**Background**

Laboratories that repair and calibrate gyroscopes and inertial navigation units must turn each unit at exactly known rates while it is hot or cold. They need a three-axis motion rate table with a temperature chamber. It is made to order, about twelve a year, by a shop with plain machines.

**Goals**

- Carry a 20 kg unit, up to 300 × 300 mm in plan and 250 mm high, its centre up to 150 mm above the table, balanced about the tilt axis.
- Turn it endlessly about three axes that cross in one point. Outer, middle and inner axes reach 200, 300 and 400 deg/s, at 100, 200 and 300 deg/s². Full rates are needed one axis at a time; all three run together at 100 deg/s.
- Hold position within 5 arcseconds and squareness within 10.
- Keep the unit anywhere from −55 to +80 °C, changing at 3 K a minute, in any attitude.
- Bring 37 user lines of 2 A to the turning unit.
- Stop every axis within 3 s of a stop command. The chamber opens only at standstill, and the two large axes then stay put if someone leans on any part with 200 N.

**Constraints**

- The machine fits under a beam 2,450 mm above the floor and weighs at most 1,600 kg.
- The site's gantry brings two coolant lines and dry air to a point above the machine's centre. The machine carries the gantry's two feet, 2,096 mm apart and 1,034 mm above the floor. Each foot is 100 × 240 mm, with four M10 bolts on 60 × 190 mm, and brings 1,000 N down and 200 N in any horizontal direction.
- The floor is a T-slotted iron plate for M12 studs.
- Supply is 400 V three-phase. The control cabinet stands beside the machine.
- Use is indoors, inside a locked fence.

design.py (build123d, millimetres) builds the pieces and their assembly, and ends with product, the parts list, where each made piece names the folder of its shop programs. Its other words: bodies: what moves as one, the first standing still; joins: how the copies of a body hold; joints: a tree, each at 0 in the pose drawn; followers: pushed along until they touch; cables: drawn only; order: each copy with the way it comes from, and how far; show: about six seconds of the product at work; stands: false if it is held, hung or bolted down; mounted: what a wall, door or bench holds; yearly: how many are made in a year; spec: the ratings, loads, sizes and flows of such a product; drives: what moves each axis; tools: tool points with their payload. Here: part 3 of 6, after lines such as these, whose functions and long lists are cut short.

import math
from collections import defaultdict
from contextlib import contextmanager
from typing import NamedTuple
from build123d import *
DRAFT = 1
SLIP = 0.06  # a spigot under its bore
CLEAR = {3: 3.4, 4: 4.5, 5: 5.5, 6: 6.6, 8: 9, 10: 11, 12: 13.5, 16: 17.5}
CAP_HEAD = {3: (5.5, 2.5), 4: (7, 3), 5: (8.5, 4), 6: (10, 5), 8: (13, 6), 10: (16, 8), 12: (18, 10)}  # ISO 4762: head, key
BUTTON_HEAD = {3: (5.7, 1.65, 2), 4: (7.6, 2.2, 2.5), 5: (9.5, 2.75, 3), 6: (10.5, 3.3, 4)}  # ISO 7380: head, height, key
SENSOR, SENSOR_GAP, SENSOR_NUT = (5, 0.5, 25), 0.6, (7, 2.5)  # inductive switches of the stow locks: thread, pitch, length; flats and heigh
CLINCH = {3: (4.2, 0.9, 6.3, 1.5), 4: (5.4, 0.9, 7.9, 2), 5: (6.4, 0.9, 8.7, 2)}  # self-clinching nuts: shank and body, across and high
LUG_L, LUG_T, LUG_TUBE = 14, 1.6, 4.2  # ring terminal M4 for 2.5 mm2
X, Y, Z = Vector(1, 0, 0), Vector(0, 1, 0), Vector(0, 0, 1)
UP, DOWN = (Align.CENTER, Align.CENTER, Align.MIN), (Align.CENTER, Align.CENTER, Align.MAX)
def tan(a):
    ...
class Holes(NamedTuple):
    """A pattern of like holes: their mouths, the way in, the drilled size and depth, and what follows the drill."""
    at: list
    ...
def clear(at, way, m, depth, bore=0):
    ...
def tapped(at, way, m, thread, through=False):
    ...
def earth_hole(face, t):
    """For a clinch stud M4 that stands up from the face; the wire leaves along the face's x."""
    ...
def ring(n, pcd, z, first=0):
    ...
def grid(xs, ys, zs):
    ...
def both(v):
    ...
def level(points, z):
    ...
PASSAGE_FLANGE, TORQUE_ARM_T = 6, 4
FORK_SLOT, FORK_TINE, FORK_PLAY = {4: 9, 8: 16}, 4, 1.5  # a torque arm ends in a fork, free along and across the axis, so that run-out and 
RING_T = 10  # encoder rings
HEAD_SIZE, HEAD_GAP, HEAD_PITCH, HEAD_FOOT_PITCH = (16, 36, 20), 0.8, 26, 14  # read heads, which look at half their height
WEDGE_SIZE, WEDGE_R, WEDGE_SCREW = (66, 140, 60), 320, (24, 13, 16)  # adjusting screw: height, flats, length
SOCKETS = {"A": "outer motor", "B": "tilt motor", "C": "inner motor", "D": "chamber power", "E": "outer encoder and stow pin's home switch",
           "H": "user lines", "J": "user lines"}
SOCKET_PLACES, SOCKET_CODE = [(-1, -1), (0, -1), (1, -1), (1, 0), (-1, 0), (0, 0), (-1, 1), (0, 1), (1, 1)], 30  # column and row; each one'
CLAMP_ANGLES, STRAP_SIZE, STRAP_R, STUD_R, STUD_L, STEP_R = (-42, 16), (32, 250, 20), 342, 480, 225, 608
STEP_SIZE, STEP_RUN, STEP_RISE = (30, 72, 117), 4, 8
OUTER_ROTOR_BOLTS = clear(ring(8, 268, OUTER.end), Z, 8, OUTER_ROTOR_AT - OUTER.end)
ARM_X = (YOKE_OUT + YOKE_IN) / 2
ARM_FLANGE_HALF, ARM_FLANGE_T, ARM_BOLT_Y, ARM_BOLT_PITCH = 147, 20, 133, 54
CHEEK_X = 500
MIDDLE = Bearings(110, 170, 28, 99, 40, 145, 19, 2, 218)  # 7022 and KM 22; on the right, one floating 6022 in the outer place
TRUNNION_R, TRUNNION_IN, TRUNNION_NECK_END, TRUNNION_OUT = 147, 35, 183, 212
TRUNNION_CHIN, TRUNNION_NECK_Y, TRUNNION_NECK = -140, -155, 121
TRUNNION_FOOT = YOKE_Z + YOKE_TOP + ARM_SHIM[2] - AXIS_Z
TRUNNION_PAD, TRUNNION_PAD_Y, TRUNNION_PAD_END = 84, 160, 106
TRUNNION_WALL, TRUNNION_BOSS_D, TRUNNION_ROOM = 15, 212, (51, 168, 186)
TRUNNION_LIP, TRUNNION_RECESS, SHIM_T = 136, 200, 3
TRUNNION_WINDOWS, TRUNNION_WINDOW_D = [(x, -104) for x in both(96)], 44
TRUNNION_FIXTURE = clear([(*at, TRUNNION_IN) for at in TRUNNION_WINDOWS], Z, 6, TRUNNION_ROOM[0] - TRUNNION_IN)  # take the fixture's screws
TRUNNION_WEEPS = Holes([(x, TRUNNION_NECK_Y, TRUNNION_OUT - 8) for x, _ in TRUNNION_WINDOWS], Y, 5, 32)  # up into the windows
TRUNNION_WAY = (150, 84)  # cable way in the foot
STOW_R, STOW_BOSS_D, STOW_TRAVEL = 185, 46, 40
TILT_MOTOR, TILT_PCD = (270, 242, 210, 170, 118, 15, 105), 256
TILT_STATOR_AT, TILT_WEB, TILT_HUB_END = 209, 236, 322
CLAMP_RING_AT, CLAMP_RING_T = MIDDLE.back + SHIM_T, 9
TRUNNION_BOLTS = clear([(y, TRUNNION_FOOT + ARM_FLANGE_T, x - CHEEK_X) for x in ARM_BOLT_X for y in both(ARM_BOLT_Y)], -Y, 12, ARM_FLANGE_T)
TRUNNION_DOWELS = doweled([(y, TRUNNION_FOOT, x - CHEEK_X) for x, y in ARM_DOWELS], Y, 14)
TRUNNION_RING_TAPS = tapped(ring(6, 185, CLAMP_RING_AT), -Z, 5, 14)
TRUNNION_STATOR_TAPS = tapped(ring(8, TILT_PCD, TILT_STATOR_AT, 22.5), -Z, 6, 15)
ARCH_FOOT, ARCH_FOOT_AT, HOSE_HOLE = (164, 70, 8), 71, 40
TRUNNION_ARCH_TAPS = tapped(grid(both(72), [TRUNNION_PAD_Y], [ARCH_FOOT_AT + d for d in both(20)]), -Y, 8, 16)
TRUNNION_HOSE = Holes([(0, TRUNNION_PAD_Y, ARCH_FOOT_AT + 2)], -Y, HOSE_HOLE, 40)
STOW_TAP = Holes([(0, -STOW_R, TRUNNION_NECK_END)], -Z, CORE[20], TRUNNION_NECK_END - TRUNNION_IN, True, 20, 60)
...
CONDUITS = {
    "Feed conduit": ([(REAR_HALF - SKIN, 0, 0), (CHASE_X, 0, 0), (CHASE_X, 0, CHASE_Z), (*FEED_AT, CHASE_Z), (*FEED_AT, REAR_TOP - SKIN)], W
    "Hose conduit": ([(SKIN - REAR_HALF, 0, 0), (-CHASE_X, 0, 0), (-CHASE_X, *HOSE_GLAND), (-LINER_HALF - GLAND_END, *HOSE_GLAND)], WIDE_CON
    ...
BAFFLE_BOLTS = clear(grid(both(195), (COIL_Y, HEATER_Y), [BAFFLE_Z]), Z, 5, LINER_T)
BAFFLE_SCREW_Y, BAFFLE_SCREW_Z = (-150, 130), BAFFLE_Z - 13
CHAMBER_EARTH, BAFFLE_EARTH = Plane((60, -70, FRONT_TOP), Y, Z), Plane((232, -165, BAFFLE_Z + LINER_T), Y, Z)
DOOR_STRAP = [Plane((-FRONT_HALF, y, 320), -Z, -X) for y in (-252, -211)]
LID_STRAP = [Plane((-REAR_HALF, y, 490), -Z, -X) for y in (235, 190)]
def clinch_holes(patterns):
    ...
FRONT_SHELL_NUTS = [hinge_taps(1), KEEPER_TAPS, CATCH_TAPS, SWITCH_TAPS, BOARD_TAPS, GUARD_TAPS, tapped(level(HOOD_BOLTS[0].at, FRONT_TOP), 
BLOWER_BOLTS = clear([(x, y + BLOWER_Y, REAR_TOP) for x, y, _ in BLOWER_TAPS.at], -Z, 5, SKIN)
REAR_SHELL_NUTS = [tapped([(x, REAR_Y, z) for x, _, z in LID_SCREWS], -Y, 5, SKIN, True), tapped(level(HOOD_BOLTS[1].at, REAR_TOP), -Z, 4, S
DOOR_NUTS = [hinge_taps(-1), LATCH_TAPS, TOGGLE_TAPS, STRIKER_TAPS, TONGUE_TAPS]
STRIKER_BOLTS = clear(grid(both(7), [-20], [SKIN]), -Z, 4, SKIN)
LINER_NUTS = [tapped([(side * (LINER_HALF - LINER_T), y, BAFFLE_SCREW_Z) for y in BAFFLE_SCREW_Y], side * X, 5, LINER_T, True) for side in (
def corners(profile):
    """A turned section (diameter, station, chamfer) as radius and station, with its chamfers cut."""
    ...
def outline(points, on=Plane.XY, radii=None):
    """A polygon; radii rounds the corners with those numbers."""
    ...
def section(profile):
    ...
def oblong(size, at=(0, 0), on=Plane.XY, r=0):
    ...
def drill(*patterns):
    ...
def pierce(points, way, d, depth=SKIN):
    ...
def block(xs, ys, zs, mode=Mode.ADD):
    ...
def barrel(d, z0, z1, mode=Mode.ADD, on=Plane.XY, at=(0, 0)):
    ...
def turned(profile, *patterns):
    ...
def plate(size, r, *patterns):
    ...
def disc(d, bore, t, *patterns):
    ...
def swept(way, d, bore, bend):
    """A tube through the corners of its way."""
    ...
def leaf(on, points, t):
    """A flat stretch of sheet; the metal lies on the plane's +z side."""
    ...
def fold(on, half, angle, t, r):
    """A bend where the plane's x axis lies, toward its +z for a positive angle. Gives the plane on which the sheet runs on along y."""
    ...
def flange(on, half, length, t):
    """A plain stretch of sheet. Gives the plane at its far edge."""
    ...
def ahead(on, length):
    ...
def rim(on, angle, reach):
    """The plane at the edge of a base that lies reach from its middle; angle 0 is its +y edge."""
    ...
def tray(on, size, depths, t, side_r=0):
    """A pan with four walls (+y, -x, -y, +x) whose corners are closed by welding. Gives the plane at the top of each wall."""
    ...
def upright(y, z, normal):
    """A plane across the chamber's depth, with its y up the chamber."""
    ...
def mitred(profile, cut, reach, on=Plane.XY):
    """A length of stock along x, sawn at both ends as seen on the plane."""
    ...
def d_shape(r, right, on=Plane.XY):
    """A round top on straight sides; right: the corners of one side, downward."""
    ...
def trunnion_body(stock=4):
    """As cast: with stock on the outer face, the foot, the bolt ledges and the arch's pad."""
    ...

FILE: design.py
def trunnion_room(prints=10):
    """The cored ways round the bearing boss and down the neck."""
    start, neck_end, end = TRUNNION_ROOM
    r, neck, floor = TRUNNION_R - TRUNNION_WALL - 2, TRUNNION_NECK - TRUNNION_WALL - 2, TRUNNION_NECK_Y + TRUNNION_WALL + 4
    with BuildPart() as room:
        extrude(d_shape(r, [(r, floor + 14), (neck, floor)], Plane.XY.offset(start)), end - start, dir=Z)
        block(both(neck), (TRUNNION_FOOT + ARM_FLANGE_T, floor + 1), (start, neck_end))
        barrel(TRUNNION_BOSS_D, start, end, Mode.SUBTRACT)
        barrel(STOW_BOSS_D, start, end, Mode.SUBTRACT, at=(0, -STOW_R))
        extrude(oblong(TRUNNION_WAY, (0, ARM_X - CHEEK_X), Plane.XZ.offset(-TRUNNION_FOOT - ARM_FLANGE_T - 1), 20), ARM_FLANGE_T + 1 + prints)
        for at in TRUNNION_WINDOWS:
            barrel(TRUNNION_WINDOW_D, end - 1, TRUNNION_OUT + prints, at=at)
    return room.part


def make_trunnion_housing():
    with BuildPart() as housing:
        add(trunnion_body())
        block(both(TRUNNION_R + 1), (TRUNNION_FOOT, TRUNNION_PAD_Y), (TRUNNION_IN, TRUNNION_OUT), Mode.INTERSECT)
        for side in (-1, 1):  # the ledges under the screw heads
            block((side * (TRUNNION_NECK + 1), side * (ARM_FLANGE_HALF + 1)), [TRUNNION_FOOT + ARM_FLANGE_T + d for d in (0, 10)], (TRUNNION_IN, TRUNNION_OUT), Mode.SUBTRACT)
        add(trunnion_room(), mode=Mode.SUBTRACT)
        revolve(section([(0, TRUNNION_IN), (TRUNNION_LIP, TRUNNION_IN), (TRUNNION_LIP, MIDDLE.seat - SHIM_T), (MIDDLE.od, MIDDLE.seat - SHIM_T), (MIDDLE.od, CLAMP_RING_AT - 1), (MIDDLE.od + 2, CLAMP_RING_AT), (TRUNNION_RECESS, CLAMP_RING_AT),
                         (TRUNNION_RECESS, TILT_STATOR_AT), (TILT_MOTOR[0], TILT_STATOR_AT), (TILT_MOTOR[0], TRUNNION_OUT - 1), (TILT_MOTOR[0] + 2, TRUNNION_OUT), (0, TRUNNION_OUT)]), Axis.Z, mode=Mode.SUBTRACT)
        drill(TRUNNION_BOLTS, TRUNNION_DOWELS, TRUNNION_RING_TAPS, TRUNNION_STATOR_TAPS, TRUNNION_ARCH_TAPS, TRUNNION_HOSE, TRUNNION_FIXTURE, TRUNNION_WEEPS, TRUNNION_SENSOR_WAY, STOW_TAP, TRUNNION_GUIDE_TAPS)
    return housing.part


def make_stub_shaft():
    return turned(STUB, STUB_BOLTS, STUB_DOWEL, STUB_TAPS)


def make_trunnion_inner_spacer():
    return turned(MIDDLE.spacers()[0])


def make_trunnion_outer_spacer():
    return turned(MIDDLE.spacers()[1])


def make_floating_spacer():
    return turned(FLOATING_SPACER)


def make_locating_shim():
    return disc(*SHIM)


def make_trunnion_clamp_ring():
    return turned(CLAMP_RING, CLAMP_RING_BOLTS)


def make_tilt_rotor_hub():
    return turned(TILT_HUB, TILT_HUB_BOLTS, TILT_ROTOR_BOLTS, TILT_HUB_TAPS)


def make_tilt_encoder_hub():
    return turned(ENCODER_HUB, ENCODER_HUB_BOLTS, *ENCODER_HUB_TAPS)


def make_tilt_encoder_plate():
    return disc(*TILT_PLATE, TILT_PLATE_BOLTS, *TILT_PLATE_TAPS, Holes([(*at, 0) for at in TRUNNION_WINDOWS], Z, TRUNNION_WINDOW_D, TILT_PLATE[2]))


def make_union_heat_break():
    return turned(UNION_BREAK, UNION_BREAK_HOLES)


def cover_outline(grow=0):
    r, floor, cut = COVER_R + grow, COVER_FLOOR - grow, COVER_CHAMFER + grow * (2 - math.sqrt(2))
    return d_shape(r, [(r, floor + cut), (r - cut, floor)])


def cover_band(length):
    """Rolled over the top, folded at the four lower corners, and welded along the bottom."""
    t, set_back = COVER_T, 2 * COVER_T * tan(22.5)
    with BuildPart() as band:
        crown = Plane((COVER_R, 0, length / 2), Z, -X)
        for on in (Plane((COVER_R, 0, length / 2), -Z, -X), fold(crown, length / 2, 180, t, COVER_R - t)):
            on = fold(flange(on, length / 2, -COVER_FLOOR - COVER_CHAMFER - set_back, t), length / 2, 45, t, t)
            on = fold(flange(on, length / 2, COVER_CHAMFER * math.sqrt(2) - 2 * set_back, t), length / 2, 45, t, t)
            flange(on, length / 2, COVER_R - COVER_CHAMFER - set_back - 0.25, t)
    return band.part


def make_motor_cover():
    return cover_band(MOTOR_COVER_L)


def make_encoder_cover():
    return cover_band(ENCODER_COVER_L)


def make_encoder_cover_end():
    with BuildPart() as end:
        extrude(cover_outline(), COVER_END_T, dir=Z)
        drill(COVER_END_BOLTS)
    return end.part


def end_way(angle, reach):
    return Rot(0, 0, angle) * oblong((reach - WAY_IN, WAY_W), ((reach + WAY_IN) / 2, 0), Plane.XY.offset(-END_PLATE_REBATE), WAY_R)


def make_end_plate():
    with BuildPart() as end:
        extrude(cover_outline(END_PLATE_GROW[0]), END_PLATE_T, dir=Z)
        extrude(cover_outline(END_PLATE_GROW[1]), END_PLATE_REBATE, dir=-Z)
        barrel(END_SPIGOT_D, 0, END_PLATE_T + END_SPIGOT)
        barrel(END_BORE, -END_PLATE_REBATE, END_PLATE_T + END_SPIGOT, Mode.SUBTRACT)
        for angle in WAY_ANGLES:
            for reach, top in WAY_STEPS:
                extrude(end_way(angle, reach), top + END_PLATE_REBATE, mode=Mode.SUBTRACT)
        drill(END_PLATE_BOLTS, END_PLATE_TAP)
    return end.part


def make_end_cap():
    return turned(CAP, *CAP_TAPS)


def make_stow_screw():
    with BuildPart() as screw:
        revolve(section(STOW_SCREW), Axis.Z)
        block(both(12), both(STOW_SLOT[0] / 2), (STOW_L - STOW_SLOT[1], STOW_L), Mode.SUBTRACT)
    return screw.part


def make_stow_screw_guide():
    return plate(GUIDE_SIZE, 4, GUIDE_HOLE, GUIDE_BOLTS, GUIDE_SENSOR_TAP)


def make_stow_bush():
    return turned(BUSH, BUSH_BOLTS, BUSH_SENSOR_TAP)


# ================================================================ arch
def channel(cut, *patterns):
    deep, wide, wall = CHANNEL
    right = [(wide / 2, 0), (wide / 2, deep), (wide / 2 - wall, deep), (wide / 2 - wall, wall)]
    profile = outline(right + [(-y, z) for y, z in reversed(right)], Plane.YZ)
    with BuildPart() as piece:
        add(mitred(profile, cut, deep + 10, Plane.XZ))
        drill(*patterns)
    return piece.part


def make_arch_leg():
    return channel(LEG_CUT, LEG_HOLES, LEG_CLAMP_TAP)


def make_arch_haunch():
    return channel(HAUNCH_CUT)


def make_arch_crown():
    return channel(CROWN_CUT, CROWN_HOLES, CROWN_PILOT, CROWN_TAPS, CROWN_CLAMP_TAP)


def make_arch_foot():
    return plate(ARCH_FOOT, 4, ARCH_FOOT_BOLTS, Holes([(0, ARCH_FOOT_AT - TRUNNION_HOSE.at[0][2], 0)], Z, LAGGING[1] + 4, ARCH_FOOT[2]))


def make_arch_saddle():
    long, wide, high, t = SADDLE
    r = 1.2 * t
    with BuildPart() as saddle:
        flange(ahead(Plane.XY, t + r - wide / 2), long / 2, wide - 2 * (t + r), t)
        for angle in (0, 180):
            flange(fold(rim(Plane.XY, angle, wide / 2 - t - r), long / 2, 90, t, r), long / 2, high - t - r, t)
    return saddle.part


# ================================================================ middle frame and weights
def frame_flanks(inset):
    """The frame as seen along the tilt axis: deepest at the knee, narrowing to the top and to the foot."""
    right = [(-cheek_front(z) - inset, z) for z in (FRAME_BOTTOM - 20, FRAME_KNEE, FRAME_TOP + 20)]
    return outline(right + [(-y, z) for y, z in reversed(right)], Plane.YZ)


def frame_body(stock=6):
    """As cast: with stock on the cheeks, their tops and the two rails."""
    rail = [(RAIL_X + RAIL_W / 2, FRAME_BEAM), (RAIL_X + RAIL_W / 2, FLOOR_Z + stock), (RAIL_X - RAIL_W / 2, FLOOR_Z + stock), (RAIL_X - RAIL_W / 2, FRAME_BEAM)]
    right = [(FRAME_CORNER[0], FRAME_BOTTOM), (CHEEK_X + stock, FRAME_CORNER[1]), (CHEEK_X + stock, FRAME_TOP + stock), (FRAME_IN, FRAME_TOP + stock), (FRAME_IN, FRAME_BEAM), *rail]
    with BuildPart() as body:
        extrude(outline(right + [(-x, z) for x, z in reversed(right)], Plane.XZ, {4: 8, 13: 8}), FRAME_HALF, both=True, taper=DRAFT)
        extrude(frame_flanks(0), CHEEK_X + 20, both=True, mode=Mode.INTERSECT)
    return body.part


def frame_room(prints=12):
    """The cored inside, with bosses for the stub shafts and the cartridge, and its openings."""
    w = FRAME_WALL
    right = [(FRAME_CORNER[0] - 6, FRAME_BOTTOM + w + 3), (CHEEK_X - w, FRAME_CORNER[1] + 6), (CHEEK_X - w, FRAME_TOP - FRAME_ROOF), (FRAME_IN + w + 6, FRAME_TOP - FRAME_ROOF), (FRAME_IN + w + 6, FRAME_BEAM - w)]
    with BuildPart() as room:
        extrude(outline(right + [(-x, z) for x, z in reversed(right)], Plane.XZ, {k: 10 for k in range(10)}), FRAME_HALF, both=True)
        extrude(frame_flanks(w), CHEEK_X, both=True, mode=Mode.INTERSECT)
        flanks = [face for face in room.faces() if abs(face.normal_at().Y) > 0.9]
        fillet([e for face in flanks for e in face.edges() if sum(e in other.edges() for other in flanks) == 1], 5)
        block(both(FRAME_SEAT_HALF), both(FRAME_HALF), (FRAME_BOTTOM, FRAME_SEAT + FRAME_FLOOR), Mode.SUBTRACT)
        for side in (-1, 1):
            barrel(FRAME_BOSS_D, side * (CHEEK_X - FRAME_BOSS_T), side * CHEEK_X, Mode.SUBTRACT, Plane.YZ)
            barrel(FRAME_WINDOW, side * (FRAME_IN - prints), side * (FRAME_IN + 3 * w), on=Plane.YZ)
            barrel(STUB_BORE + 10, side * (CHEEK_X - 2 * FRAME_BOSS_T), side * (CHEEK_X + prints), on=Plane.YZ)
        barrel(FRAME_TOP_HOLE, FRAME_BOTTOM - prints, FRAME_BEAM + prints)
    return room.part

def make_middle_frame():
    with BuildPart() as frame:
        add(frame_body())
        block(both(CHEEK_X), both(FRAME_HALF + 1), (FRAME_BOTTOM - 1, FRAME_TOP), Mode.INTERSECT)
        block(both(RAIL_X + RAIL_W), both(FRAME_HALF + 1), (FLOOR_Z, 0), Mode.SUBTRACT)
        block(both(FRAME_SEAT_HALF), both(FRAME_HALF + 1), (FRAME_BOTTOM - 1, FRAME_SEAT), Mode.SUBTRACT)
        add(frame_room(), mode=Mode.SUBTRACT)
        barrel(CARTRIDGE_PILOT, FRAME_SEAT, FRAME_SEAT + FRAME_FLOOR + 1, Mode.SUBTRACT)
        for side in (-1, 1):
            barrel(STUB_PILOT, side * (CHEEK_X - STUB_PILOT_L), side * CHEEK_X, Mode.SUBTRACT, Plane.YZ)
        for h in FRAME_CORNER_FIXTURE:
            pierce(h.at, -h.way, *FRAME_SPOT_FACE)
        drill(*FRAME_STUB_TAPS, *FRAME_STUB_DOWELS, FRAME_BUSH_SEATS, FRAME_BUSH_TAPS, FRAME_STUD_TAPS, FRAME_WEIGHT_DOWELS, FRAME_RAIL_TAPS, FRAME_RAIL_DOWELS,
              FRAME_CARTRIDGE_TAPS, FRAME_COVER_TAPS, FRAME_CABLE_WAY, FRAME_LOCK_WAY, FRAME_REAR_TAPS, *FRAME_SIDE_TAPS, *FRAME_BEAM_FIXTURE, *FRAME_CHEEK_FIXTURE, *FRAME_CORNER_FIXTURE)
    return frame.part


def balance_weight(inside):
    with BuildPart() as weight:
        block((inside - WEIGHT_STUD_X, WEIGHT_OUT - WEIGHT_STUD_X), both(WEIGHT_SIZE[0] / 2), (0, WEIGHT_SIZE[1]))
        chamfer(weight.faces().sort_by(Axis.Z)[-1].edges(), WEIGHT_EDGE / 2)
        with BuildSketch(Plane.YZ.offset(WEIGHT_OUT - WEIGHT_STUD_X)):
            with Locations(*[(0, z) for z in WEIGHT_GROOVE_Z]):
                SlotOverall(*WEIGHT_GROOVE[:2])
        extrude(amount=-WEIGHT_GROOVE[2], mode=Mode.SUBTRACT)
        drill(*WEIGHT_HOLES)
    return weight.part


def make_front_weight():
    return balance_weight(FRONT_WEIGHT_IN)


def make_rear_weight():
    return balance_weight(REAR_WEIGHT_IN)


def make_weight_washer():
    return disc(WASHER_D, CLEAR[16], WASHER_T)


def make_trim_weight():
    return turned(TRIM, TRIM_TAP, TRIM_CENTRE, TRIM_LOCK_TAP)


def side_weight(patterns):
    with BuildPart() as weight:
        extrude(outline(SIDE_WEIGHT, Plane.YZ), SIDE_WEIGHT_W / 2, both=True)
        drill(*patterns)
    return weight.part


def make_counterweight():
    return plate(COUNTERWEIGHT, 0, COUNTERWEIGHT_BOLTS)


def make_right_side_weight():
    return side_weight(SIDE_WEIGHT_BOLTS[:2])


def make_left_side_weight():
    return side_weight(SIDE_WEIGHT_BOLTS[2:])


# ================================================================ inner axis
def make_cartridge():
    return turned(CARTRIDGE, CARTRIDGE_BOLTS, *CARTRIDGE_TAPS)


def make_inner_shaft():
    return turned(INNER_SHAFT, SHAFT_TOP_TAPS, SHAFT_END_TAPS, SHAFT_DOWEL)


def make_cartridge_inner_spacer():
    return turned(INNER.spacers()[0])


def make_cartridge_outer_spacer():
    return turned(INNER.spacers()[1])


def make_cartridge_retainer():
    return turned(RETAINER, RETAINER_BOLTS)


def make_inner_hub():
    return turned(INNER_HUB, INNER_HUB_BOLTS, *INNER_HUB_TAPS)


def make_inner_encoder_plate():
    return disc(*INNER_PLATE, INNER_PLATE_BOLTS, *INNER_PLATE_TAPS, INNER_PLATE_HOLE)


def make_drip_ring():
    return turned(DRIP_RING, *DRIP_HOLES, *DRIP_DOWELS)


def make_heat_break():
    return turned(HEAT_BREAK, *BREAK_HOLES)


def make_extension_shaft():
    with BuildPart() as shaft:
        revolve(section(EXTENSION), Axis.Z)
        extrude(oblong((DSUB_FLAT, EXTENSION_D), on=DSUB_SEAT), 5, mode=Mode.SUBTRACT)
        extrude(oblong(DSUB_CUTOUT, on=DSUB_SEAT, r=3), -DSUB_CUTOUT[2], mode=Mode.SUBTRACT)
        drill(EXTENSION_BOLTS, EXTENSION_TAPS, *EXTENSION_DOWELS, DSUB_TAPS, DSUB_WAY)
    return shaft.part


def make_table():
    well = TABLE_T - TABLE_WELL[1]
    return turned([(EXTENSION_D, 0, 1), (TABLE_D, 0, 1), (TABLE_D, TABLE_T, 1), (TABLE_WELL[0], TABLE_T, 1), (TABLE_WELL[0], well + TABLE_LEDGE), (TABLE_LEDGE_D, well + TABLE_LEDGE), (TABLE_LEDGE_D, well),
                   (TABLE_BORE, well), (TABLE_BORE, TABLE_PILOT), (EXTENSION_D, TABLE_PILOT)], TABLE_BOLTS, TABLE_TAPS, TABLE_LID_TAPS, *TABLE_DOWELS)


def make_table_gasket():
    return disc(*TABLE_GASKET, clear(level(TABLE_LID_TAPS.at, 0), Z, 4, TABLE_GASKET[2]))


def make_table_lid():
    return disc(TABLE_LID[0], 0, TABLE_LID[1], TABLE_LID_BOLTS)


def make_drive_cover():
    wide, deep, high = DRIVE_COVER
    t = DRIVE_COVER_T
    with BuildPart() as cover:
        tops = tray(Plane.XY.offset(FRAME_SEAT - high), (wide, deep), (high - 0.5, high - 2 * t) * 2, t)
        for top in tops[1::2]:
            flange(fold(top, deep / 2 - t - 0.15, -90, t, t), deep / 2 - t - 0.15, DRIVE_COVER_LIP - t, t)
        drill(DRIVE_COVER_BOLTS)
    return cover.part


# ================================================================ chamber
def opening(y, grow, depth, r=8, mode=Mode.SUBTRACT):
    """The cavity's outline, grown, from y backward."""
    extrude(oblong((CAVITY[0] + 2 * grow, CAVITY[1] + 2 * grow), (0, LINER_MID), Plane.XZ.offset(-y), r), depth, dir=Y, mode=mode)


def floor_holes(ys):
    barrel(COLLAR_HOLE, FLOOR_Z, FLOOR_Z + SKIN, Mode.SUBTRACT)
    pierce(grid(both(RAIL_X), ys, [FLOOR_Z]), Z, CLEAR[10])


def make_front_shell():
    deep, high = STEP_Y - FRONT_Y, FRONT_TOP - FLOOR_Z
    with BuildPart() as shell:
        top, right, _, left = tray(upright(FRONT_Y, (FRONT_TOP + FLOOR_Z) / 2, 1), (2 * FRONT_HALF, high), (deep - 2 * SKIN, deep - 2 * SKIN, deep, deep - 2 * SKIN), SKIN)
        flange(fold(top, FRONT_HALF - SKIN - 0.15, -90, SKIN, SKIN), REAR_HALF - 1, STEP - SKIN - 1, SKIN)
        for side in (right, left):
            flange(fold(side, high / 2 - SKIN - 0.15, -90, SKIN, SKIN), high / 2 - SKIN - 0.15, STEP - SKIN - 1, SKIN)
        opening(FRONT_Y, BREAKER_GAP, SKIN)
        floor_holes([-POST_Y])
        pierce(FRAME_RAIL_DOWELS.at, Z, CLEAR[10])
        pierce(FRONT_EYES, -Z, CLEAR[10])
        pierce([(*DOOR_WAY_AT, FRONT_TOP)], -Z, NARROW_CONDUIT[0] + 0.2)
        pierce([(-FRONT_HALF, LEAD_Y[1], LEAD_Z[1])], X, 12.2)
        drill(STEP_BOLTS, *clinch_holes(FRONT_SHELL_NUTS), earth_hole(CHAMBER_EARTH, SKIN), earth_hole(DOOR_STRAP[1], SKIN))
    return shell.part


def make_rear_shell():
    with BuildPart() as shell:
        tray(upright(REAR_Y, (REAR_TOP + FLOOR_Z) / 2, -1), (2 * REAR_HALF, REAR_TOP - FLOOR_Z), [REAR_Y - STEP_Y] * 4, SKIN)
        opening(REAR_Y - SKIN, BREAKER_GAP, SKIN)
        floor_holes([POST_Y])
        pierce(REAR_EYES, -Z, CLEAR[10])
        pierce([(0, BLOWER_Y, REAR_TOP)], -Z, SLEEVE_D + 1)
        pierce([(*DUCT_AT, REAR_TOP), (*FEED_AT, REAR_TOP)], -Z, GROMMET[0])
        pierce([(PROBE_WAY_X, LOOP_Y[0], REAR_TOP)], -Z, NARROW_CONDUIT[0] + 0.2)
        pierce(SHELL_POURS, Z, GROMMET[0])
        pierce([(REAR_HALF, LOOP_Y[0], LOOP_Z)], -X, 20.2)
        for side in (-1, 1):
            pierce([(side * REAR_HALF, 0, 0)], -side * X, GROMMET[0])
        drill(BLOWER_BOLTS, *clinch_holes(REAR_SHELL_NUTS), earth_hole(LID_STRAP[1], SKIN))
    return shell.part


def make_eye_plate():
    return plate(EYE_PLATE, 3, EYE_PLATE_TAP)


def make_floor_bar():
    return plate(FLOOR_BAR, 3, *FLOOR_BAR_HOLES)


def make_blower_plate():
    return plate(BLOWER_PLATE, 6, BLOWER_PLATE_BORE, BLOWER_TAPS)


def make_breaker_frame():  # closes the gap between liner and shell, flush under the inner gasket
    with BuildPart() as frame:
        extrude(oblong([side + 2 * BREAKER_GAP - 0.4 for side in CAVITY], r=8), SKIN)
        extrude(oblong([side + 0.1 for side in CAVITY], r=2 * LINER_T), SKIN, mode=Mode.SUBTRACT)
    return frame.part


def make_joint_frame():
    x, top, floor = REAR_HALF - SKIN, REAR_TOP - SKIN, FLOOR_Z + SKIN
    right = [(x - JOINT_W, top - JOINT_W), (x - JOINT_W, floor), (x, floor), (x, top)]
    with BuildPart() as frame:
        extrude(outline(right + [(-u, z) for u, z in reversed(right)], Plane.XZ.offset(-STEP_Y), {0: 6, 7: 6}), JOINT_T, dir=Y)
        drill(JOINT_TAPS)
    return frame.part


def liner_half(z, normal):
    """Floor or roof with half of each side wall."""
    t, half = LINER_T, (REAR_Y - FRONT_Y) / 2
    on = Plane((0, FRONT_Y + half, z), Y, Z * normal)
    flange(ahead(on, 2 * t - LINER_HALF), half, 2 * (LINER_HALF - 2 * t), t)
    for angle in (0, 180):
        flange(fold(rim(on, angle, LINER_HALF - 2 * t), half, 90, t, t), half, CAVITY[1] / 2 - 2 * t, t)


def make_liner_floor():
    with BuildPart() as liner:
        liner_half(LINER_FLOOR, 1)
        pierce([(0, 0, LINER_FLOOR)], Z, COLLAR_NECK, LINER_T)
        drill(MOUNT_BOLTS, clear(level(COLLAR_TAPS.at, LINER_FLOOR), Z, 4, LINER_T))
    return liner.part


def make_liner_roof():
    with BuildPart() as liner:
        liner_half(LINER_ROOF, -1)
        pierce([(0, BLOWER_Y, LINER_ROOF)], -Z, SLEEVE_BORE, LINER_T)
        pierce([(*DUCT_AT, LINER_ROOF)], -Z, WALL_GLAND[0] + 0.3, LINER_T)
        pierce([(-LINER_HALF, *HOSE_GLAND)], X, WALL_GLAND[0] + 0.3, LINER_T)
        drill(*clinch_holes(LINER_NUTS))
    return liner.part


def make_baffle():
    t, half, deep = LINER_T, LINER_HALF - LINER_T, (BAFFLE_Y[1] - BAFFLE_Y[0]) / 2
    on = Plane((0, sum(BAFFLE_Y) / 2, BAFFLE_Z))
    with BuildPart() as baffle:
        flange(ahead(on, 2 * t - deep), half - 2 * t, 2 * (deep - 2 * t), t)
        # A wall up to the roof in front, and lips down along the liner and the rear cover: with that off, the coil's unions are open to a spanner
        flange(fold(rim(on, 180, deep - 2 * t), half - 4 * t, 90, t, t), half - 4 * t, BAFFLE_WALL - 2 * t, t)
        for angle, reach, long in ((0, deep, half), (90, half, deep), (270, half, deep)):
            flange(fold(rim(on, angle, reach - 2 * t), long - 4 * t, -90, t, t), long - 4 * t, BAFFLE_LIP - t, t)
        with BuildSketch(Plane.XY.offset(BAFFLE_Z)):
            with Locations((0, OUTLET_Y)):
                with GridLocations(OUTLET_SLOT[0] + 4, 0, 29, 1):
                    SlotOverall(OUTLET_SLOT[1], OUTLET_SLOT[0], rotation=90)
            with Locations((0, BLOWER_Y)):
                with GridLocations(INLET_SLOT + 3, 0, 13, 1):
                    SlotOverall(INLET_D, INLET_SLOT, rotation=90)
            with Locations(PROBE_AT):
                Circle(4.1)
        extrude(amount=t, mode=Mode.SUBTRACT)
        for side in (-1, 1):
            pierce([(side * half, y, BAFFLE_SCREW_Z) for y in BAFFLE_SCREW_Y], -side * X, CLEAR[5], t)
        drill(BAFFLE_BOLTS, earth_hole(BAFFLE_EARTH, t))
    return baffle.part


def make_shaft_collar():
    return turned(COLLAR, COLLAR_TAPS)


def make_seal_carrier():
    return turned(CARRIER, CARRIER_HOLES)


def make_seal_ring():
    return disc(*SEAL_RING, SEAL_RING_BOLTS)


def make_cover_post():
    return turned(LID_POST)


def make_liner_post():
    return turned(POST)


def make_blower_sleeve():
    return turned(SLEEVE)


def window_hole(y, depth, grow=0, mode=Mode.SUBTRACT):
    extrude(oblong((WINDOW[0] + 2 * grow, WINDOW[1] + 2 * grow), (0, WINDOW_Z), Plane.XZ.offset(-y), WINDOW[2] + grow), depth, dir=Y, mode=mode)


def make_door():
    with BuildPart() as door:
        tray(upright(DOOR_Y, (FRONT_TOP + FLOOR_Z) / 2, 1), (2 * FRONT_HALF, FRONT_TOP - FLOOR_Z), [DOOR_BACK - LINER_T - DOOR_Y] * 4, SKIN, DOOR_EDGE_R)
        window_hole(DOOR_Y, SKIN, 0.5)
        pierce([(0, DOOR_Y, LAMP_Z)], Y, LAMP_BODY + 0.5)
        pierce([(-FRONT_HALF, LEAD_Y[0], LEAD_Z[0])], X, 12.2)
        pierce(DOOR_POURS, Z, GROMMET[0])
        pierce(DOOR_VENTS, -Z, 5)
        drill(*clinch_holes(DOOR_NUTS), earth_hole(DOOR_STRAP[0], SKIN))
    return door.part


def make_door_liner():
    with BuildPart() as liner:
        block(both(FRONT_HALF - LINER_INSET), (DOOR_BACK - LINER_T, DOOR_BACK), (FLOOR_Z + LINER_INSET, FRONT_TOP - LINER_INSET))
        window_hole(DOOR_BACK - LINER_T, LINER_T, -WINDOW_RIM)
        pierce([(0, DOOR_BACK, LAMP_Z)], -Y, LAMP_BODY - 6, LINER_T)
    return liner.part


def make_door_panel():
    with BuildPart() as panel:
        block(both(PANEL_HALF), (DOOR_Y - PANEL_THICK, DOOR_Y), (FLOOR_Z + SKIN, FRONT_TOP - SKIN))
        window_hole(DOOR_Y - PANEL_THICK, PANEL_THICK, 0.5)
        pierce([(0, DOOR_Y, LAMP_Z)], -Y, LAMP_BODY + 0.5, PANEL_THICK)
    return panel.part


def make_window_frame():
    with BuildPart() as frame:
        extrude(oblong((WINDOW[0] + WINDOW_RIM + 2, WINDOW[1] + WINDOW_RIM + 2), r=WINDOW[2] + WINDOW_RIM / 2 + 1), WINDOW_RIM_T)
        extrude(oblong((WINDOW[0] - WINDOW_RIM + 2, WINDOW[1] - WINDOW_RIM + 2), r=WINDOW[2] - WINDOW_RIM / 2 + 1), WINDOW_RIM_T, mode=Mode.SUBTRACT)
    return frame.part


def make_switch_striker():
    wide, long, high = STRIKER
    with BuildPart() as striker:
        on = flange(ahead(Plane.XY, -long), wide / 2, long - 2 * SKIN, SKIN)
        flange(fold(on, wide / 2, 90, SKIN, SKIN), wide / 2, high - 2 * SKIN, SKIN)
        drill(STRIKER_BOLTS)
    return striker.part


LID_BOLTS = clear(LID_SCREWS, -Y, 5, SKIN)


def make_rear_cover():
    with BuildPart() as cover:
        tray(upright(LID_Y, (REAR_TOP + FLOOR_Z) / 2, -1), (2 * REAR_HALF, REAR_TOP - FLOOR_Z), [LID_Y - LID_FRONT - LINER_T] * 4, SKIN)
        pierce([(REAR_HALF, LOOP_Y[1], LOOP_Z)], -X, 20.2)
        pierce(LID_POURS, Z, GROMMET[0])
        drill(LID_BOLTS, earth_hole(LID_STRAP[0], SKIN))
    return cover.part


def make_rear_cover_liner():
    with BuildPart() as liner:
        block(both(REAR_HALF - LINER_INSET), (LID_FRONT, LID_FRONT + LINER_T), (FLOOR_Z + LINER_INSET, REAR_TOP - LINER_INSET))
        pierce([(x, LID_FRONT, z) for x, _, z in LID_SCREWS], Y, LID_POST_D + 0.5, LINER_T)
        pierce([COVER_PROBE], Y, 8.2, LINER_T)
    return liner.part


def guard_slots(on):
    """A finger guard cut into the sheet: rings between four spokes."""
    with BuildSketch(on) as guard:
        for r in reversed(GUARD_RINGS):
            Circle(r + GUARD_SLOT / 2)
            Circle(r - GUARD_SLOT / 2, mode=Mode.SUBTRACT)
        for angle in (0, 90):
            Rectangle(2 * FAN_SIZE[0], GUARD_SPOKE, rotation=angle, mode=Mode.SUBTRACT)
    return guard.sketch


def grille_slots():
    """Upright slots in three courses, every other column shifted by half a slot."""
    wide, high = GRILLE
    course, web = (high + 4) / 3, 4
    with BuildSketch(Plane.XZ.offset(HOOD_HALF[1])) as grille:
        for odd, runs in enumerate(([(k * course, course - web) for k in (-1, 0, 1)], [(s * course / 2, course - web) for s in (-1, 1)] + [(s * 1.25 * course, course / 2 - web) for s in (-1, 1)])):
            for z, long in runs:
                with Locations(*[((k / (GRILLE_COLUMNS - 1) - 0.5) * (wide - GRILLE_SLOT), GRILLE_Z + z) for k in range(odd, GRILLE_COLUMNS, 2)]):
                    Rectangle(GRILLE_SLOT, long)
    return grille.sketch

def make_fan_housing():
    t, run, drop = HOOD_T, HOOD_HALF[0] - HOOD_TOP_HALF[0], HOOD_TOP - HOOD_EAVE
    pitch = math.degrees(math.atan2(drop, run))
    ridge, eave, corner = 2 * t * tan(pitch / 2), 2 * t * tan(45 - pitch / 2), t + 0.2
    on, step = Plane((0, 0, HOOD_TOP), X, -Z), STEP_Y - SKIN - 0.5
    top = [half - ridge for half in HOOD_TOP_HALF]
    with BuildPart() as hood:
        leaf(on, [(-top[0], -top[1]), (top[0], -top[1]), (top[0], top[1]), (-top[0], top[1])], t)
        for k, foot in enumerate((FRONT_TOP, None, REAR_TOP, None)):
            narrow, wide, long = top[k % 2] - 1, HOOD_HALF[k % 2] - corner - 1, math.hypot(run, drop) - ridge - eave
            hip = fold(rim(on, 90 * k, top[1 - k % 2]), narrow, pitch, t, t)
            leaf(hip, [(-narrow, 0), (narrow, 0), (wide, long), (-wide, long)], t)
            wall, wide = fold(ahead(hip, long), wide, 90 - pitch, t, t), wide + 1
            if foot:
                flange(fold(flange(wall, wide, HOOD_EAVE - eave - foot - 2 * t, t), wide, -90, t, t), wide, HOOD_LIP - t, t)
            else:  # the side walls step with the chamber's top
                way, front, rear = wall.x_dir.Y, HOOD_EAVE - eave - FRONT_TOP - 0.5, HOOD_EAVE - eave - REAR_TOP - 0.5
                leaf(wall, [(way * y, v) for y, v in ((-wide, 0), (wide, 0), (wide, rear), (step, rear), (step, front), (-wide, front))], t)
        for at in FAN_AT:
            extrude(guard_slots(Plane((*at, HOOD_TOP))), -t, mode=Mode.SUBTRACT)
        extrude(grille_slots(), -t, mode=Mode.SUBTRACT)
        pierce(FAN_STUDS, -Z, 4, t)
        pierce([(HOOD_HALF[0], *HOOD_GLAND)], -X, 12.2, t)
        drill(*HOOD_BOLTS)
    return hood.part


BOARD_BOLTS = Holes(BOARD_HOLES, -Z, 3.2, BOARD_SIZE[2])


def make_interface_board():
    return plate(BOARD_SIZE, 0, BOARD_BOLTS)


# ================================================================ standard fasteners
def hexagon(across, z0, z1, mode=Mode.ADD):
    with BuildSketch(Plane.XY.offset(z0)) as flats:
        RegularPolygon(across / 2, 6, major_radius=False)
    extrude(flats.sketch, z1 - z0, mode=mode)


def shank(m, length):
    return [(0, -length), (m, -length, min(0.12 * m, 0.6)), (m, 0)]


def make_cap_screw(m, length):
    head, key = CAP_HEAD[m]
    with BuildPart() as screw:
        revolve(section([*shank(m, length), (head, 0), (head, m, 0.1 * m), (0, m)]), Axis.Z)
        hexagon(key, 0.45 * m, m, Mode.SUBTRACT)
    return screw.part


def domed_screw(m, length, head, high, key):
    with BuildPart() as screw:
        with BuildSketch(Plane.XZ):
            with BuildLine():
                Polyline((0.3 * head, high), (0, high), *corners([*shank(m, length), (head, 0), (head, 0.15 * high)]))
                RadiusArc((head / 2, 0.15 * high), (0.3 * head, high), -0.6 * head)
            make_face()
        revolve(axis=Axis.Z)
        hexagon(key, 0.3 * high, high, Mode.SUBTRACT)
    return screw.part


def make_button_screw(m, length):
    return domed_screw(m, length, *BUTTON_HEAD[m])


def make_set_screw(m, length):
    with BuildPart() as screw:
        revolve(section([*shank(m, length), (0, 0)]), Axis.Z)
        hexagon(m / 2, -0.4 * length, 0, Mode.SUBTRACT)
    return screw.part


def make_rod(m, length):
    return turned([*shank(m, length), (0, 0)])


def make_nut(m, across, high):
    with BuildPart() as nut:
        revolve(section([(m, 0), (1.16 * across, 0, 0.08 * across), (1.16 * across, high, 0.08 * across), (m, high)]), Axis.Z)
        hexagon(across, 0, high, Mode.INTERSECT)
    return nut.part


def make_dowel(d, length):
    return turned([(0, 0), (d, 0, 0.1 * d), (d, length, 0.1 * d), (0, length)])


def make_nylon_insert_nut():
    with BuildPart() as nut:
        add(make_nut(4, 7, 3.2))
        revolve(section([(4, 3.2), (6.6, 3.2), (6.6, 5, 0.5), (4, 5)]), Axis.Z)
    return nut.part


def make_clinch_nut(m):
    neck, sunk, body, high = CLINCH[m]
    return turned([(m, -sunk), (neck, -sunk), (neck, 0), (body, 0), (body, high), (m, high)])


def make_ring_terminal():
    with BuildPart() as lug:
        barrel(8, 0, LUG_T)
        block((0, LUG_L / 2 + 1), both(LUG_TUBE / 2 - 0.2), (0, LUG_T))
        barrel(LUG_TUBE, LUG_L / 2, LUG_L, on=Plane.YZ, at=(0, LUG_TUBE / 2 + 0.05))
        barrel(4.3, 0, LUG_T, Mode.SUBTRACT)
    return lug.part


def make_grommet():
    d, t = INNER_PLATE_WAY[2], INNER_PLATE[2]
    return turned([(d - 5, 0), (d + 0.3, 0, 0.8), (d + 0.3, t), (d + 4, t), (d + 4, t + 2, 0.8), (d - 5, t + 2, 0.8)])


def make_clinch_stud(length):
    return turned([(0, 0), (4, 0), (4, length, 0.45), (0, length)])


STANDOFFS = {3: (5.5, 6), 4: (7, 8), 6: (10, 10), 8: (13, 12)}  # across flats, length of both threads


def make_standoff(m, length):
    across, stud = STANDOFFS[m]
    with BuildPart() as standoff:
        hexagon(across, 0, length)
        revolve(section([*shank(m, stud), (0, 0)]), Axis.Z)
        barrel(m, length - stud, length, Mode.SUBTRACT)
    return standoff.part


def make_jack_post():  # takes the plug's 4-40 UNC lock screw
    with BuildPart() as post:
        hexagon(5, 0, 5)
        revolve(section([*shank(3, 6), (0, 0)]), Axis.Z)
        barrel(2.8, 1, 5, Mode.SUBTRACT)
    return post.part


def make_thumb_screw():
    return turned([*shank(5, 16), (10, 0), (10, 7.5), (20, 7.5, 0.5), (20, 11.5, 0.5), (0, 11.5)])


def make_eye_bolt(m, length, collar, outer, inner, high):
    wire = (outer - inner) / 2
    with BuildPart() as bolt:
        revolve(section([*shank(m, length), (collar, 0), (collar, 0.35 * m), (0.56 * wire, 0.78 * m), (0, 0.78 * m)]), Axis.Z)
        with Locations(Location((0, 0, high - outer / 2), (90, 0, 0))):
            Torus(outer / 2 - wire / 2, wire / 2)
    return bolt.part


def gland(m, thread, across, long, bore):
    with BuildPart() as fitting:
        revolve(section([(bore, -thread), (m, -thread), (m, 0), (m, 5.5), (1.11 * across, 5.5), (1.11 * across, long, 0.16 * across), (bore, long)]), Axis.Z)
        hexagon(across, 0, 3.5)
        barrel(bore, 0, 3.5, Mode.SUBTRACT)
    return fitting.part


def make_cable_gland():
    return gland(12, 8, 15, 22, 6)


def ways_through(cables):
    for x, y, d in cables:
        barrel(d, *both(WALL_GLAND[3]), Mode.SUBTRACT, at=(x, y))


def make_wall_gland(cables):
    m, thread, across, long = WALL_GLAND
    with BuildPart() as fitting:
        revolve(section([*shank(m, thread), (m, 10), (1.11 * across, 10), (1.11 * across, long, 6), (0, long)]), Axis.Z)
        hexagon(across, 0, 7.4)
        ways_through(cables)
    return fitting.part


def make_gland_nut():
    with BuildPart() as nut:
        hexagon(WALL_GLAND[2], 0, 4)
        barrel(WALL_GLAND[0], 0, 4, Mode.SUBTRACT)
    return nut.part


def make_membrane_grommet(cables):
    hole, bore, wide, t, skin, barb = GROMMET
    with BuildPart() as grommet:
        revolve(section([(0, t), (wide, t, 1), (wide, 0), (hole, 0), (hole, -SKIN), (barb, -SKIN), (hole - 1, -SKIN - 1.5 * t), (bore, -SKIN - 1.5 * t), (bore, t - skin), (0, t - skin)]), Axis.Z)
        ways_through(cables)
    return grommet.part


def make_hose_clamp():
    (wide, t), r = HOSE_CLAMP, ARCH_LAGGING[0] / 2
    with BuildPart() as clamp:
        barrel(2 * (r + t), *both(wide / 2), on=Plane.YZ, at=(HOSE_CLAMP_Y, r))
        block(both(wide), (0, 2 * HOSE_CLAMP_Y), (-r, r), Mode.SUBTRACT)
        block(both(wide / 2), (HOSE_CLAMP_Y - r - t, HOSE_CLAMP_Y - r), (0, r))
        block(both(wide / 2), (-8, HOSE_CLAMP_Y - r), (0, t))
        barrel(2 * r, *both(wide), Mode.SUBTRACT, Plane.YZ, (HOSE_CLAMP_Y, r))
        drill(HOSE_CLAMP_BOLT)
    return clamp.part


def make_arch_lagging():
    return swept(ARCH_WAY, *ARCH_LAGGING)


def make_stub_lagging():
    return disc(*LAGGING, STUB_LAGGING_L)


def make_conduit(name):
    way, size = CONDUITS[name]
    return swept(way, *size)


def make_conduit_fitting():
    with BuildPart() as fitting:
        revolve(section([(14, -13), (20, -13), (20, 0), (38, 0), (38, 5), (25, 14), (25, 34, 2), (16.2, 34), (16.2, 10), (14, 10)]), Axis.Z)
    return fitting.part


def make_flanged_conduit_fitting():
    with BuildPart() as fitting:
        add(make_conduit_fitting())
        extrude(oblong((LOOP_FLANGE, LOOP_FLANGE), r=2), 5)
        barrel(14, 0, 5, Mode.SUBTRACT)
    return fitting.part


# ================================================================ bought: floor
def make_levelling_wedge():
    wide, long, high = WEDGE_SIZE
    with BuildPart() as wedge:
        Box(wide, long, high, align=UP)
        chamfer(wedge.edges().filter_by(Axis.Z), 2)
        up, flats, out = WEDGE_SCREW
        end = Plane.XZ.offset(long / 2)
        with BuildSketch(end):  # the adjusting screw's head
            with Locations((0, up)):
                RegularPolygon(flats / 2, 6, major_radius=False)
        extrude(amount=out)
        barrel(1.6 * flats, 0, 3, on=end, at=(0, up))
        for x in both(wide / 2 - 9):  # the end plate's screws
            barrel(6, 0, 1.5, on=end, at=(x, high - 9))
        for x in both(wide / 2):  # the seams above and below the sliding wedge
            for z in (10, high - 14):
                block((x - 1, x + 1), both(long / 2 - 6), (z, z + 1), Mode.SUBTRACT)
    return wedge.part


def make_clamp_strap():
    wide, long, high = STRAP_SIZE
    with BuildPart() as strap:
        extrude(outline([(0, 0), (0, high / 3), (-2 * high, high), (-long, high), (-long, 0)], Plane.YZ), wide / 2, both=True)
        with BuildSketch():
            with Locations((0, STRAP_R - STUD_R)):
                SlotOverall(long / 2, CLEAR[12], rotation=90)
        extrude(amount=high, mode=Mode.SUBTRACT)
    return strap.part


def make_step_block():
    wide, long, high = STEP_SIZE
    stairs = [(2 * STEP_RUN + k * STEP_RUN, high - (k + d) * STEP_RISE) for k in range(high // STEP_RISE) for d in (0, 1)]
    with BuildPart() as step:
        extrude(outline([(0, 0), (0, high), *stairs, (long, high % STEP_RISE), (long, 0)], Plane.YZ), wide / 2, both=True)
    return step.part


def make_panel_socket(letter):
    with BuildPart() as socket:
        hexagon(29, 0, 5)
        revolve(section([*shank(25, 10), (25, 5), (23, 5), (23, 26, 1), (19, 26), (19, 10), (0, 10)]), Axis.Z)
        for angle in (0, SOCKET_CODE * (1 + list(SOCKETS).index(letter))):  # the main key, and the one that codes it
            with Locations(Rot(0, 0, angle) * Pos(0, 9, 10)):
                Box(2, 2, 14, align=UP)
    return socket.part


# ================================================================ bought: bearings, motors, encoders, slip rings
def bearing_ring(pair, inner):
    middle, ball = (pair.bore + pair.od) / 2, 0.55 * pair.section
    small, large = (pair.bore, middle - 0.4 * pair.section) if inner else (middle + 0.4 * pair.section, pair.od)
    with BuildPart() as race:
        revolve(section([(small, 0, 1), (large, 0, 1), (large, pair.width, 1), (small, pair.width, 1)]), Axis.Z)
        with Locations((0, 0, pair.width / 2)):
            Torus(middle / 2, ball / 2 + 0.05, mode=Mode.SUBTRACT)
    return race.part


def make_inner_ring(pair):
    return bearing_ring(pair, True)


def make_outer_ring(pair):
    return bearing_ring(pair, False)


def make_balls(pair):
    middle, ball = (pair.bore + pair.od) / 2, 0.55 * pair.section
    with BuildPart() as balls:
        revolve(oblong((0.3 * ball, 0.6 * ball), (middle / 2, pair.width / 2), Plane.XZ), Axis.Z)
        with Locations((0, 0, pair.width / 2)):
            with PolarLocations(middle / 2, int(2.2 * middle / ball)):
                Sphere(ball / 2)
    return balls.part


def make_lock_nut(pair):
    face = pair.bore + 0.55 * pair.section
    with BuildPart() as nut:
        revolve(section([(pair.bore, 0), (face, 0), (pair.nut_d, 0.25 * pair.nut_width), (pair.nut_d, pair.nut_width, 1), (pair.bore, pair.nut_width)]), Axis.Z)
        with PolarLocations(pair.nut_d / 2, 4):
            Box(0.07 * pair.nut_d, 0.08 * pair.nut_d, pair.nut_width, align=UP, mode=Mode.SUBTRACT)
    return nut.part


def make_wave_spring():  # drawn as a plain ring at its working height
    return disc(*SHIM)


def slot_bars(bore, back, start, end, mode):
    with Locations((0, 0, start)):
        with PolarLocations((bore + back) / 4, 24):
            Box(0.3 * (back - bore), 0.07 * bore, end - start, align=UP, mode=mode)


def make_stator(motor, *patterns):
    frame, back, gap, _, length, start, end = motor
    with BuildPart() as stator:
        revolve(section([(frame - SLIP, 0, 0.5), (frame - SLIP, length, 0.5), (back, length), (back, end), (gap + 1, end), (gap + 1, start), (back, start), (back, 0)]), Axis.Z)
        slot_bars(gap, back, start, end, Mode.SUBTRACT)
        drill(*patterns)
    return stator.part


def winding(gap, back, start, end, reach):
    with BuildPart() as coils:
        for a, b in ((start - reach, start), (end, end + reach)):
            revolve(section([(gap + 4, a, 1), (back - 2, a, 1), (back - 2, b, 1), (gap + 4, b, 1)]), Axis.Z)
        slot_bars(gap, back, start, end, Mode.ADD)
    return coils.part


def make_winding(motor):
    _, back, gap, _, _, start, end = motor
    return winding(gap, back, start, end, start - 2)


def rotor(gap, bore, length, *patterns):
    with BuildPart() as magnets:
        revolve(section([(bore, 0, 0.5), (gap - 1, 0), (gap - 1, length), (bore, length, 0.5)]), Axis.Z)
        with PolarLocations(gap / 2, 22):  # gaps between the magnets
            Box(0.04 * gap, 0.02 * gap, length, align=UP, mode=Mode.SUBTRACT)
        drill(*patterns)
    return magnets.part


OUTER_ROTOR_TAPS = tapped(level(OUTER_ROTOR_BOLTS.at, 0), Z, 8, 18)
TILT_ROTOR_TAPS = tapped(level(TILT_ROTOR_BOLTS.at, 0), Z, 6, 15)
HEAD_TAPS = tapped(grid([0], both(HEAD_FOOT_PITCH / 2), [0]), Z, 3, 8)


def make_rotor(motor, taps):
    return rotor(motor[2], motor[3], motor[6] - motor[5], taps)


def make_inner_stator():
    outside, gap, _, stack, _ = INNER_MOTOR
    with BuildPart() as stator:
        revolve(section([(gap + 1, 0), (outside, 0, 0.3), (outside, stack, 0.3), (gap + 1, stack)]), Axis.Z)
        slot_bars(gap, outside - 6, 0, stack, Mode.SUBTRACT)
    return stator.part


def make_inner_winding():
    outside, gap, _, stack, reach = INNER_MOTOR
    return winding(gap, outside - 6, 0, stack, reach)


def make_inner_rotor():
    return rotor(INNER_MOTOR[1], INNER_MOTOR[2], INNER_MOTOR[3] + 4)


def ring_bolts(scale):
    return clear(ring(6, scale[2], RING_T), -Z, scale[3], RING_T, scale[3] + 0.5)


def make_encoder_ring(scale):
    return disc(scale[0], scale[1], RING_T, ring_bolts(scale))


def make_read_head():
    return plate(HEAD_SIZE, 2, clear(grid([0], both(HEAD_PITCH / 2), [HEAD_SIZE[2]]), -Z, 3, HEAD_SIZE[2]), HEAD_TAPS)


def make_stow_switch():
    return make_rod(SENSOR[0], SENSOR[2])


def flange_bolts(unit):
    return clear(ring(3, unit.pcd, PASSAGE_FLANGE, 60), -Z, unit.m, PASSAGE_FLANGE)


def make_drum(unit):
    with BuildPart() as drum:
        barrel(unit.d, -unit.back, unit.front)
        barrel(unit.flange_d, 0, PASSAGE_FLANGE)
        barrel(unit.stub_d + 0.1, unit.front - 10, unit.front, Mode.SUBTRACT)
        drill(flange_bolts(unit))
    return drum.part


def make_stub(unit):
    slot = FORK_SLOT[unit.arm_m]
    reach = unit.arm_r + slot / 2 + FORK_PLAY
    with BuildPart() as stub:
        barrel(unit.stub_d, unit.front - 9.9, unit.stub_end)
        with BuildSketch(Plane.XY.offset(unit.arm_at)):
            with Locations((reach / 2, 0)):
                RectangleRounded(reach, slot + 2 * FORK_TINE, FORK_TINE / 2)
            with Locations((reach, 0)):
                SlotOverall(2 * (slot + 2 * FORK_PLAY), slot, mode=Mode.SUBTRACT)
        extrude(amount=TORQUE_ARM_T)
    return stub.part


# ================================================================ bought: chamber
def gasket(size, wide):  # laid from strip; drawn at its free thickness, and without its joints
    with BuildPart() as seal:
        extrude(oblong(size, r=wide), GASKET_T)
        extrude(oblong((size[0] - 2 * wide, size[1] - 2 * wide), r=4), GASKET_T, mode=Mode.SUBTRACT)
    return seal.part


def make_inner_gasket():
    return gasket([side + 2 * (GASKET_W[0] - LINER_T) for side in CAVITY], GASKET_W[0])


def make_outer_gasket():
    return gasket((2 * FRONT_HALF - 8, FRONT_TOP - FLOOR_Z - 8), GASKET_W[1])


def make_lip_seal():
    bore, outside, wide = SEAL[0], SEAL[1] + 0.08, SEAL[2]
    return turned([(bore, 0), (bore + 2, 0), (bore + 6, wide - 2), (outside - 3, wide - 2), (outside - 3, 0), (outside, 0, 0.5), (outside, wide), (bore + 3, wide), (bore, 3)])


def make_foil_heater():
    return disc(DRIP_D - 12, SHAFT_D + 2, 0.5)


def make_break_spacer():
    return disc(*BREAK_SPACER)


def make_user_socket():  # D-sub 37, shell size C
    with BuildPart() as socket:
        extrude(oblong((69.4, 12.5), r=1), 1)
        extrude(oblong((55, 10.6), r=2), -10)
        extrude(outline([(-26.7, -4), (26.7, -4), (27.7, 4), (-27.7, 4)], radii={k: 2 for k in range(4)}), 7)
        pierce(grid(both(DSUB_PITCH / 2), [0], [0]), Z, 3.1, 1)
    return socket.part


def pockets(patterns, depth):
    """Room in the foam for what screws into the sheet."""
    drill(*[Holes(h.at, h.way, (h.tap or h.d) + 4, depth) for h in patterns])


def conduit_ways(*names):
    for name in names:
        way, (d, _, bend) = CONDUITS[name]
        add(swept(way, d, 0, bend), mode=Mode.SUBTRACT)


def foam_block(half, ys, top):
    with BuildPart() as core:
        block(both(half - SKIN), ys, (FLOOR_Z + SKIN, top - SKIN))
        chamfer(core.edges(), SKIN)
    return core.part


def make_chamber_foam():
    nut = 1.2 * WALL_GLAND[2]
    with BuildPart() as foam:
        add(foam_block(FRONT_HALF, (FRONT_Y + SKIN, STEP_Y + 3 * JOINT_T), FRONT_TOP))
        add(foam_block(REAR_HALF, (STEP_Y + JOINT_T, REAR_Y - SKIN), REAR_TOP))
        add(make_joint_frame(), mode=Mode.SUBTRACT)
        opening(FRONT_Y, 0, REAR_Y - FRONT_Y, 2)
        barrel(COLLAR_D, FLOOR_Z, LINER_FLOOR, Mode.SUBTRACT)
        pierce(level(MOUNT_BOLTS.at, FLOOR_Z), Z, POST_D, COLLAR_L + 4)
        pierce([(0, BLOWER_Y, REAR_TOP)], -Z, SLEEVE_D, REAR_TOP - LINER_ROOF + 4)
        for ports, way in (([(*DUCT_AT, REAR_TOP), (*FEED_AT, REAR_TOP)], -Z), ([(REAR_HALF, 0, 0)], -X), ([(-REAR_HALF, 0, 0)], X), (SHELL_POURS, Z)):
            pierce(ports, way, GROMMET[2], 6)
        pierce([(*DUCT_AT, LINER_ROOF)], Z, nut, GLAND_END)
        pierce([(-LINER_HALF, *HOSE_GLAND)], -X, nut, GLAND_END)
        pierce([(REAR_HALF, LOOP_Y[0], LOOP_Z)], -X, 36, REAR_HALF - FITTING_END)
        pierce([(-FRONT_HALF, LEAD_Y[1], LEAD_Z[1])], X, 22, FRONT_HALF + LEAD_END)
        pierce(FRONT_EYES + REAR_EYES, -Z, 14, 20)
        with Locations(*FRONT_EYES, *REAR_EYES):
            Box(*EYE_PLATE[:2], SKIN + EYE_PLATE[2], align=DOWN, mode=Mode.SUBTRACT)
        with Locations((0, BLOWER_Y, REAR_TOP)):
            Box(*BLOWER_PLATE[:2], SKIN + BLOWER_PLATE[2], align=DOWN, mode=Mode.SUBTRACT)
        with Locations(*grid(both(RAIL_X), [SHELL_MID], [FLOOR_Z])):
            Box(*FLOOR_BAR[:2], SKIN + FLOOR_BAR[2], align=UP, mode=Mode.SUBTRACT)
        pockets([*FRONT_SHELL_NUTS, *REAR_SHELL_NUTS, *LINER_NUTS, JOINT_TAPS], 14)
        conduit_ways("Feed conduit", "Hose conduit", "Roof conduit", "Probe conduit", "Lead conduit")
    return foam.part
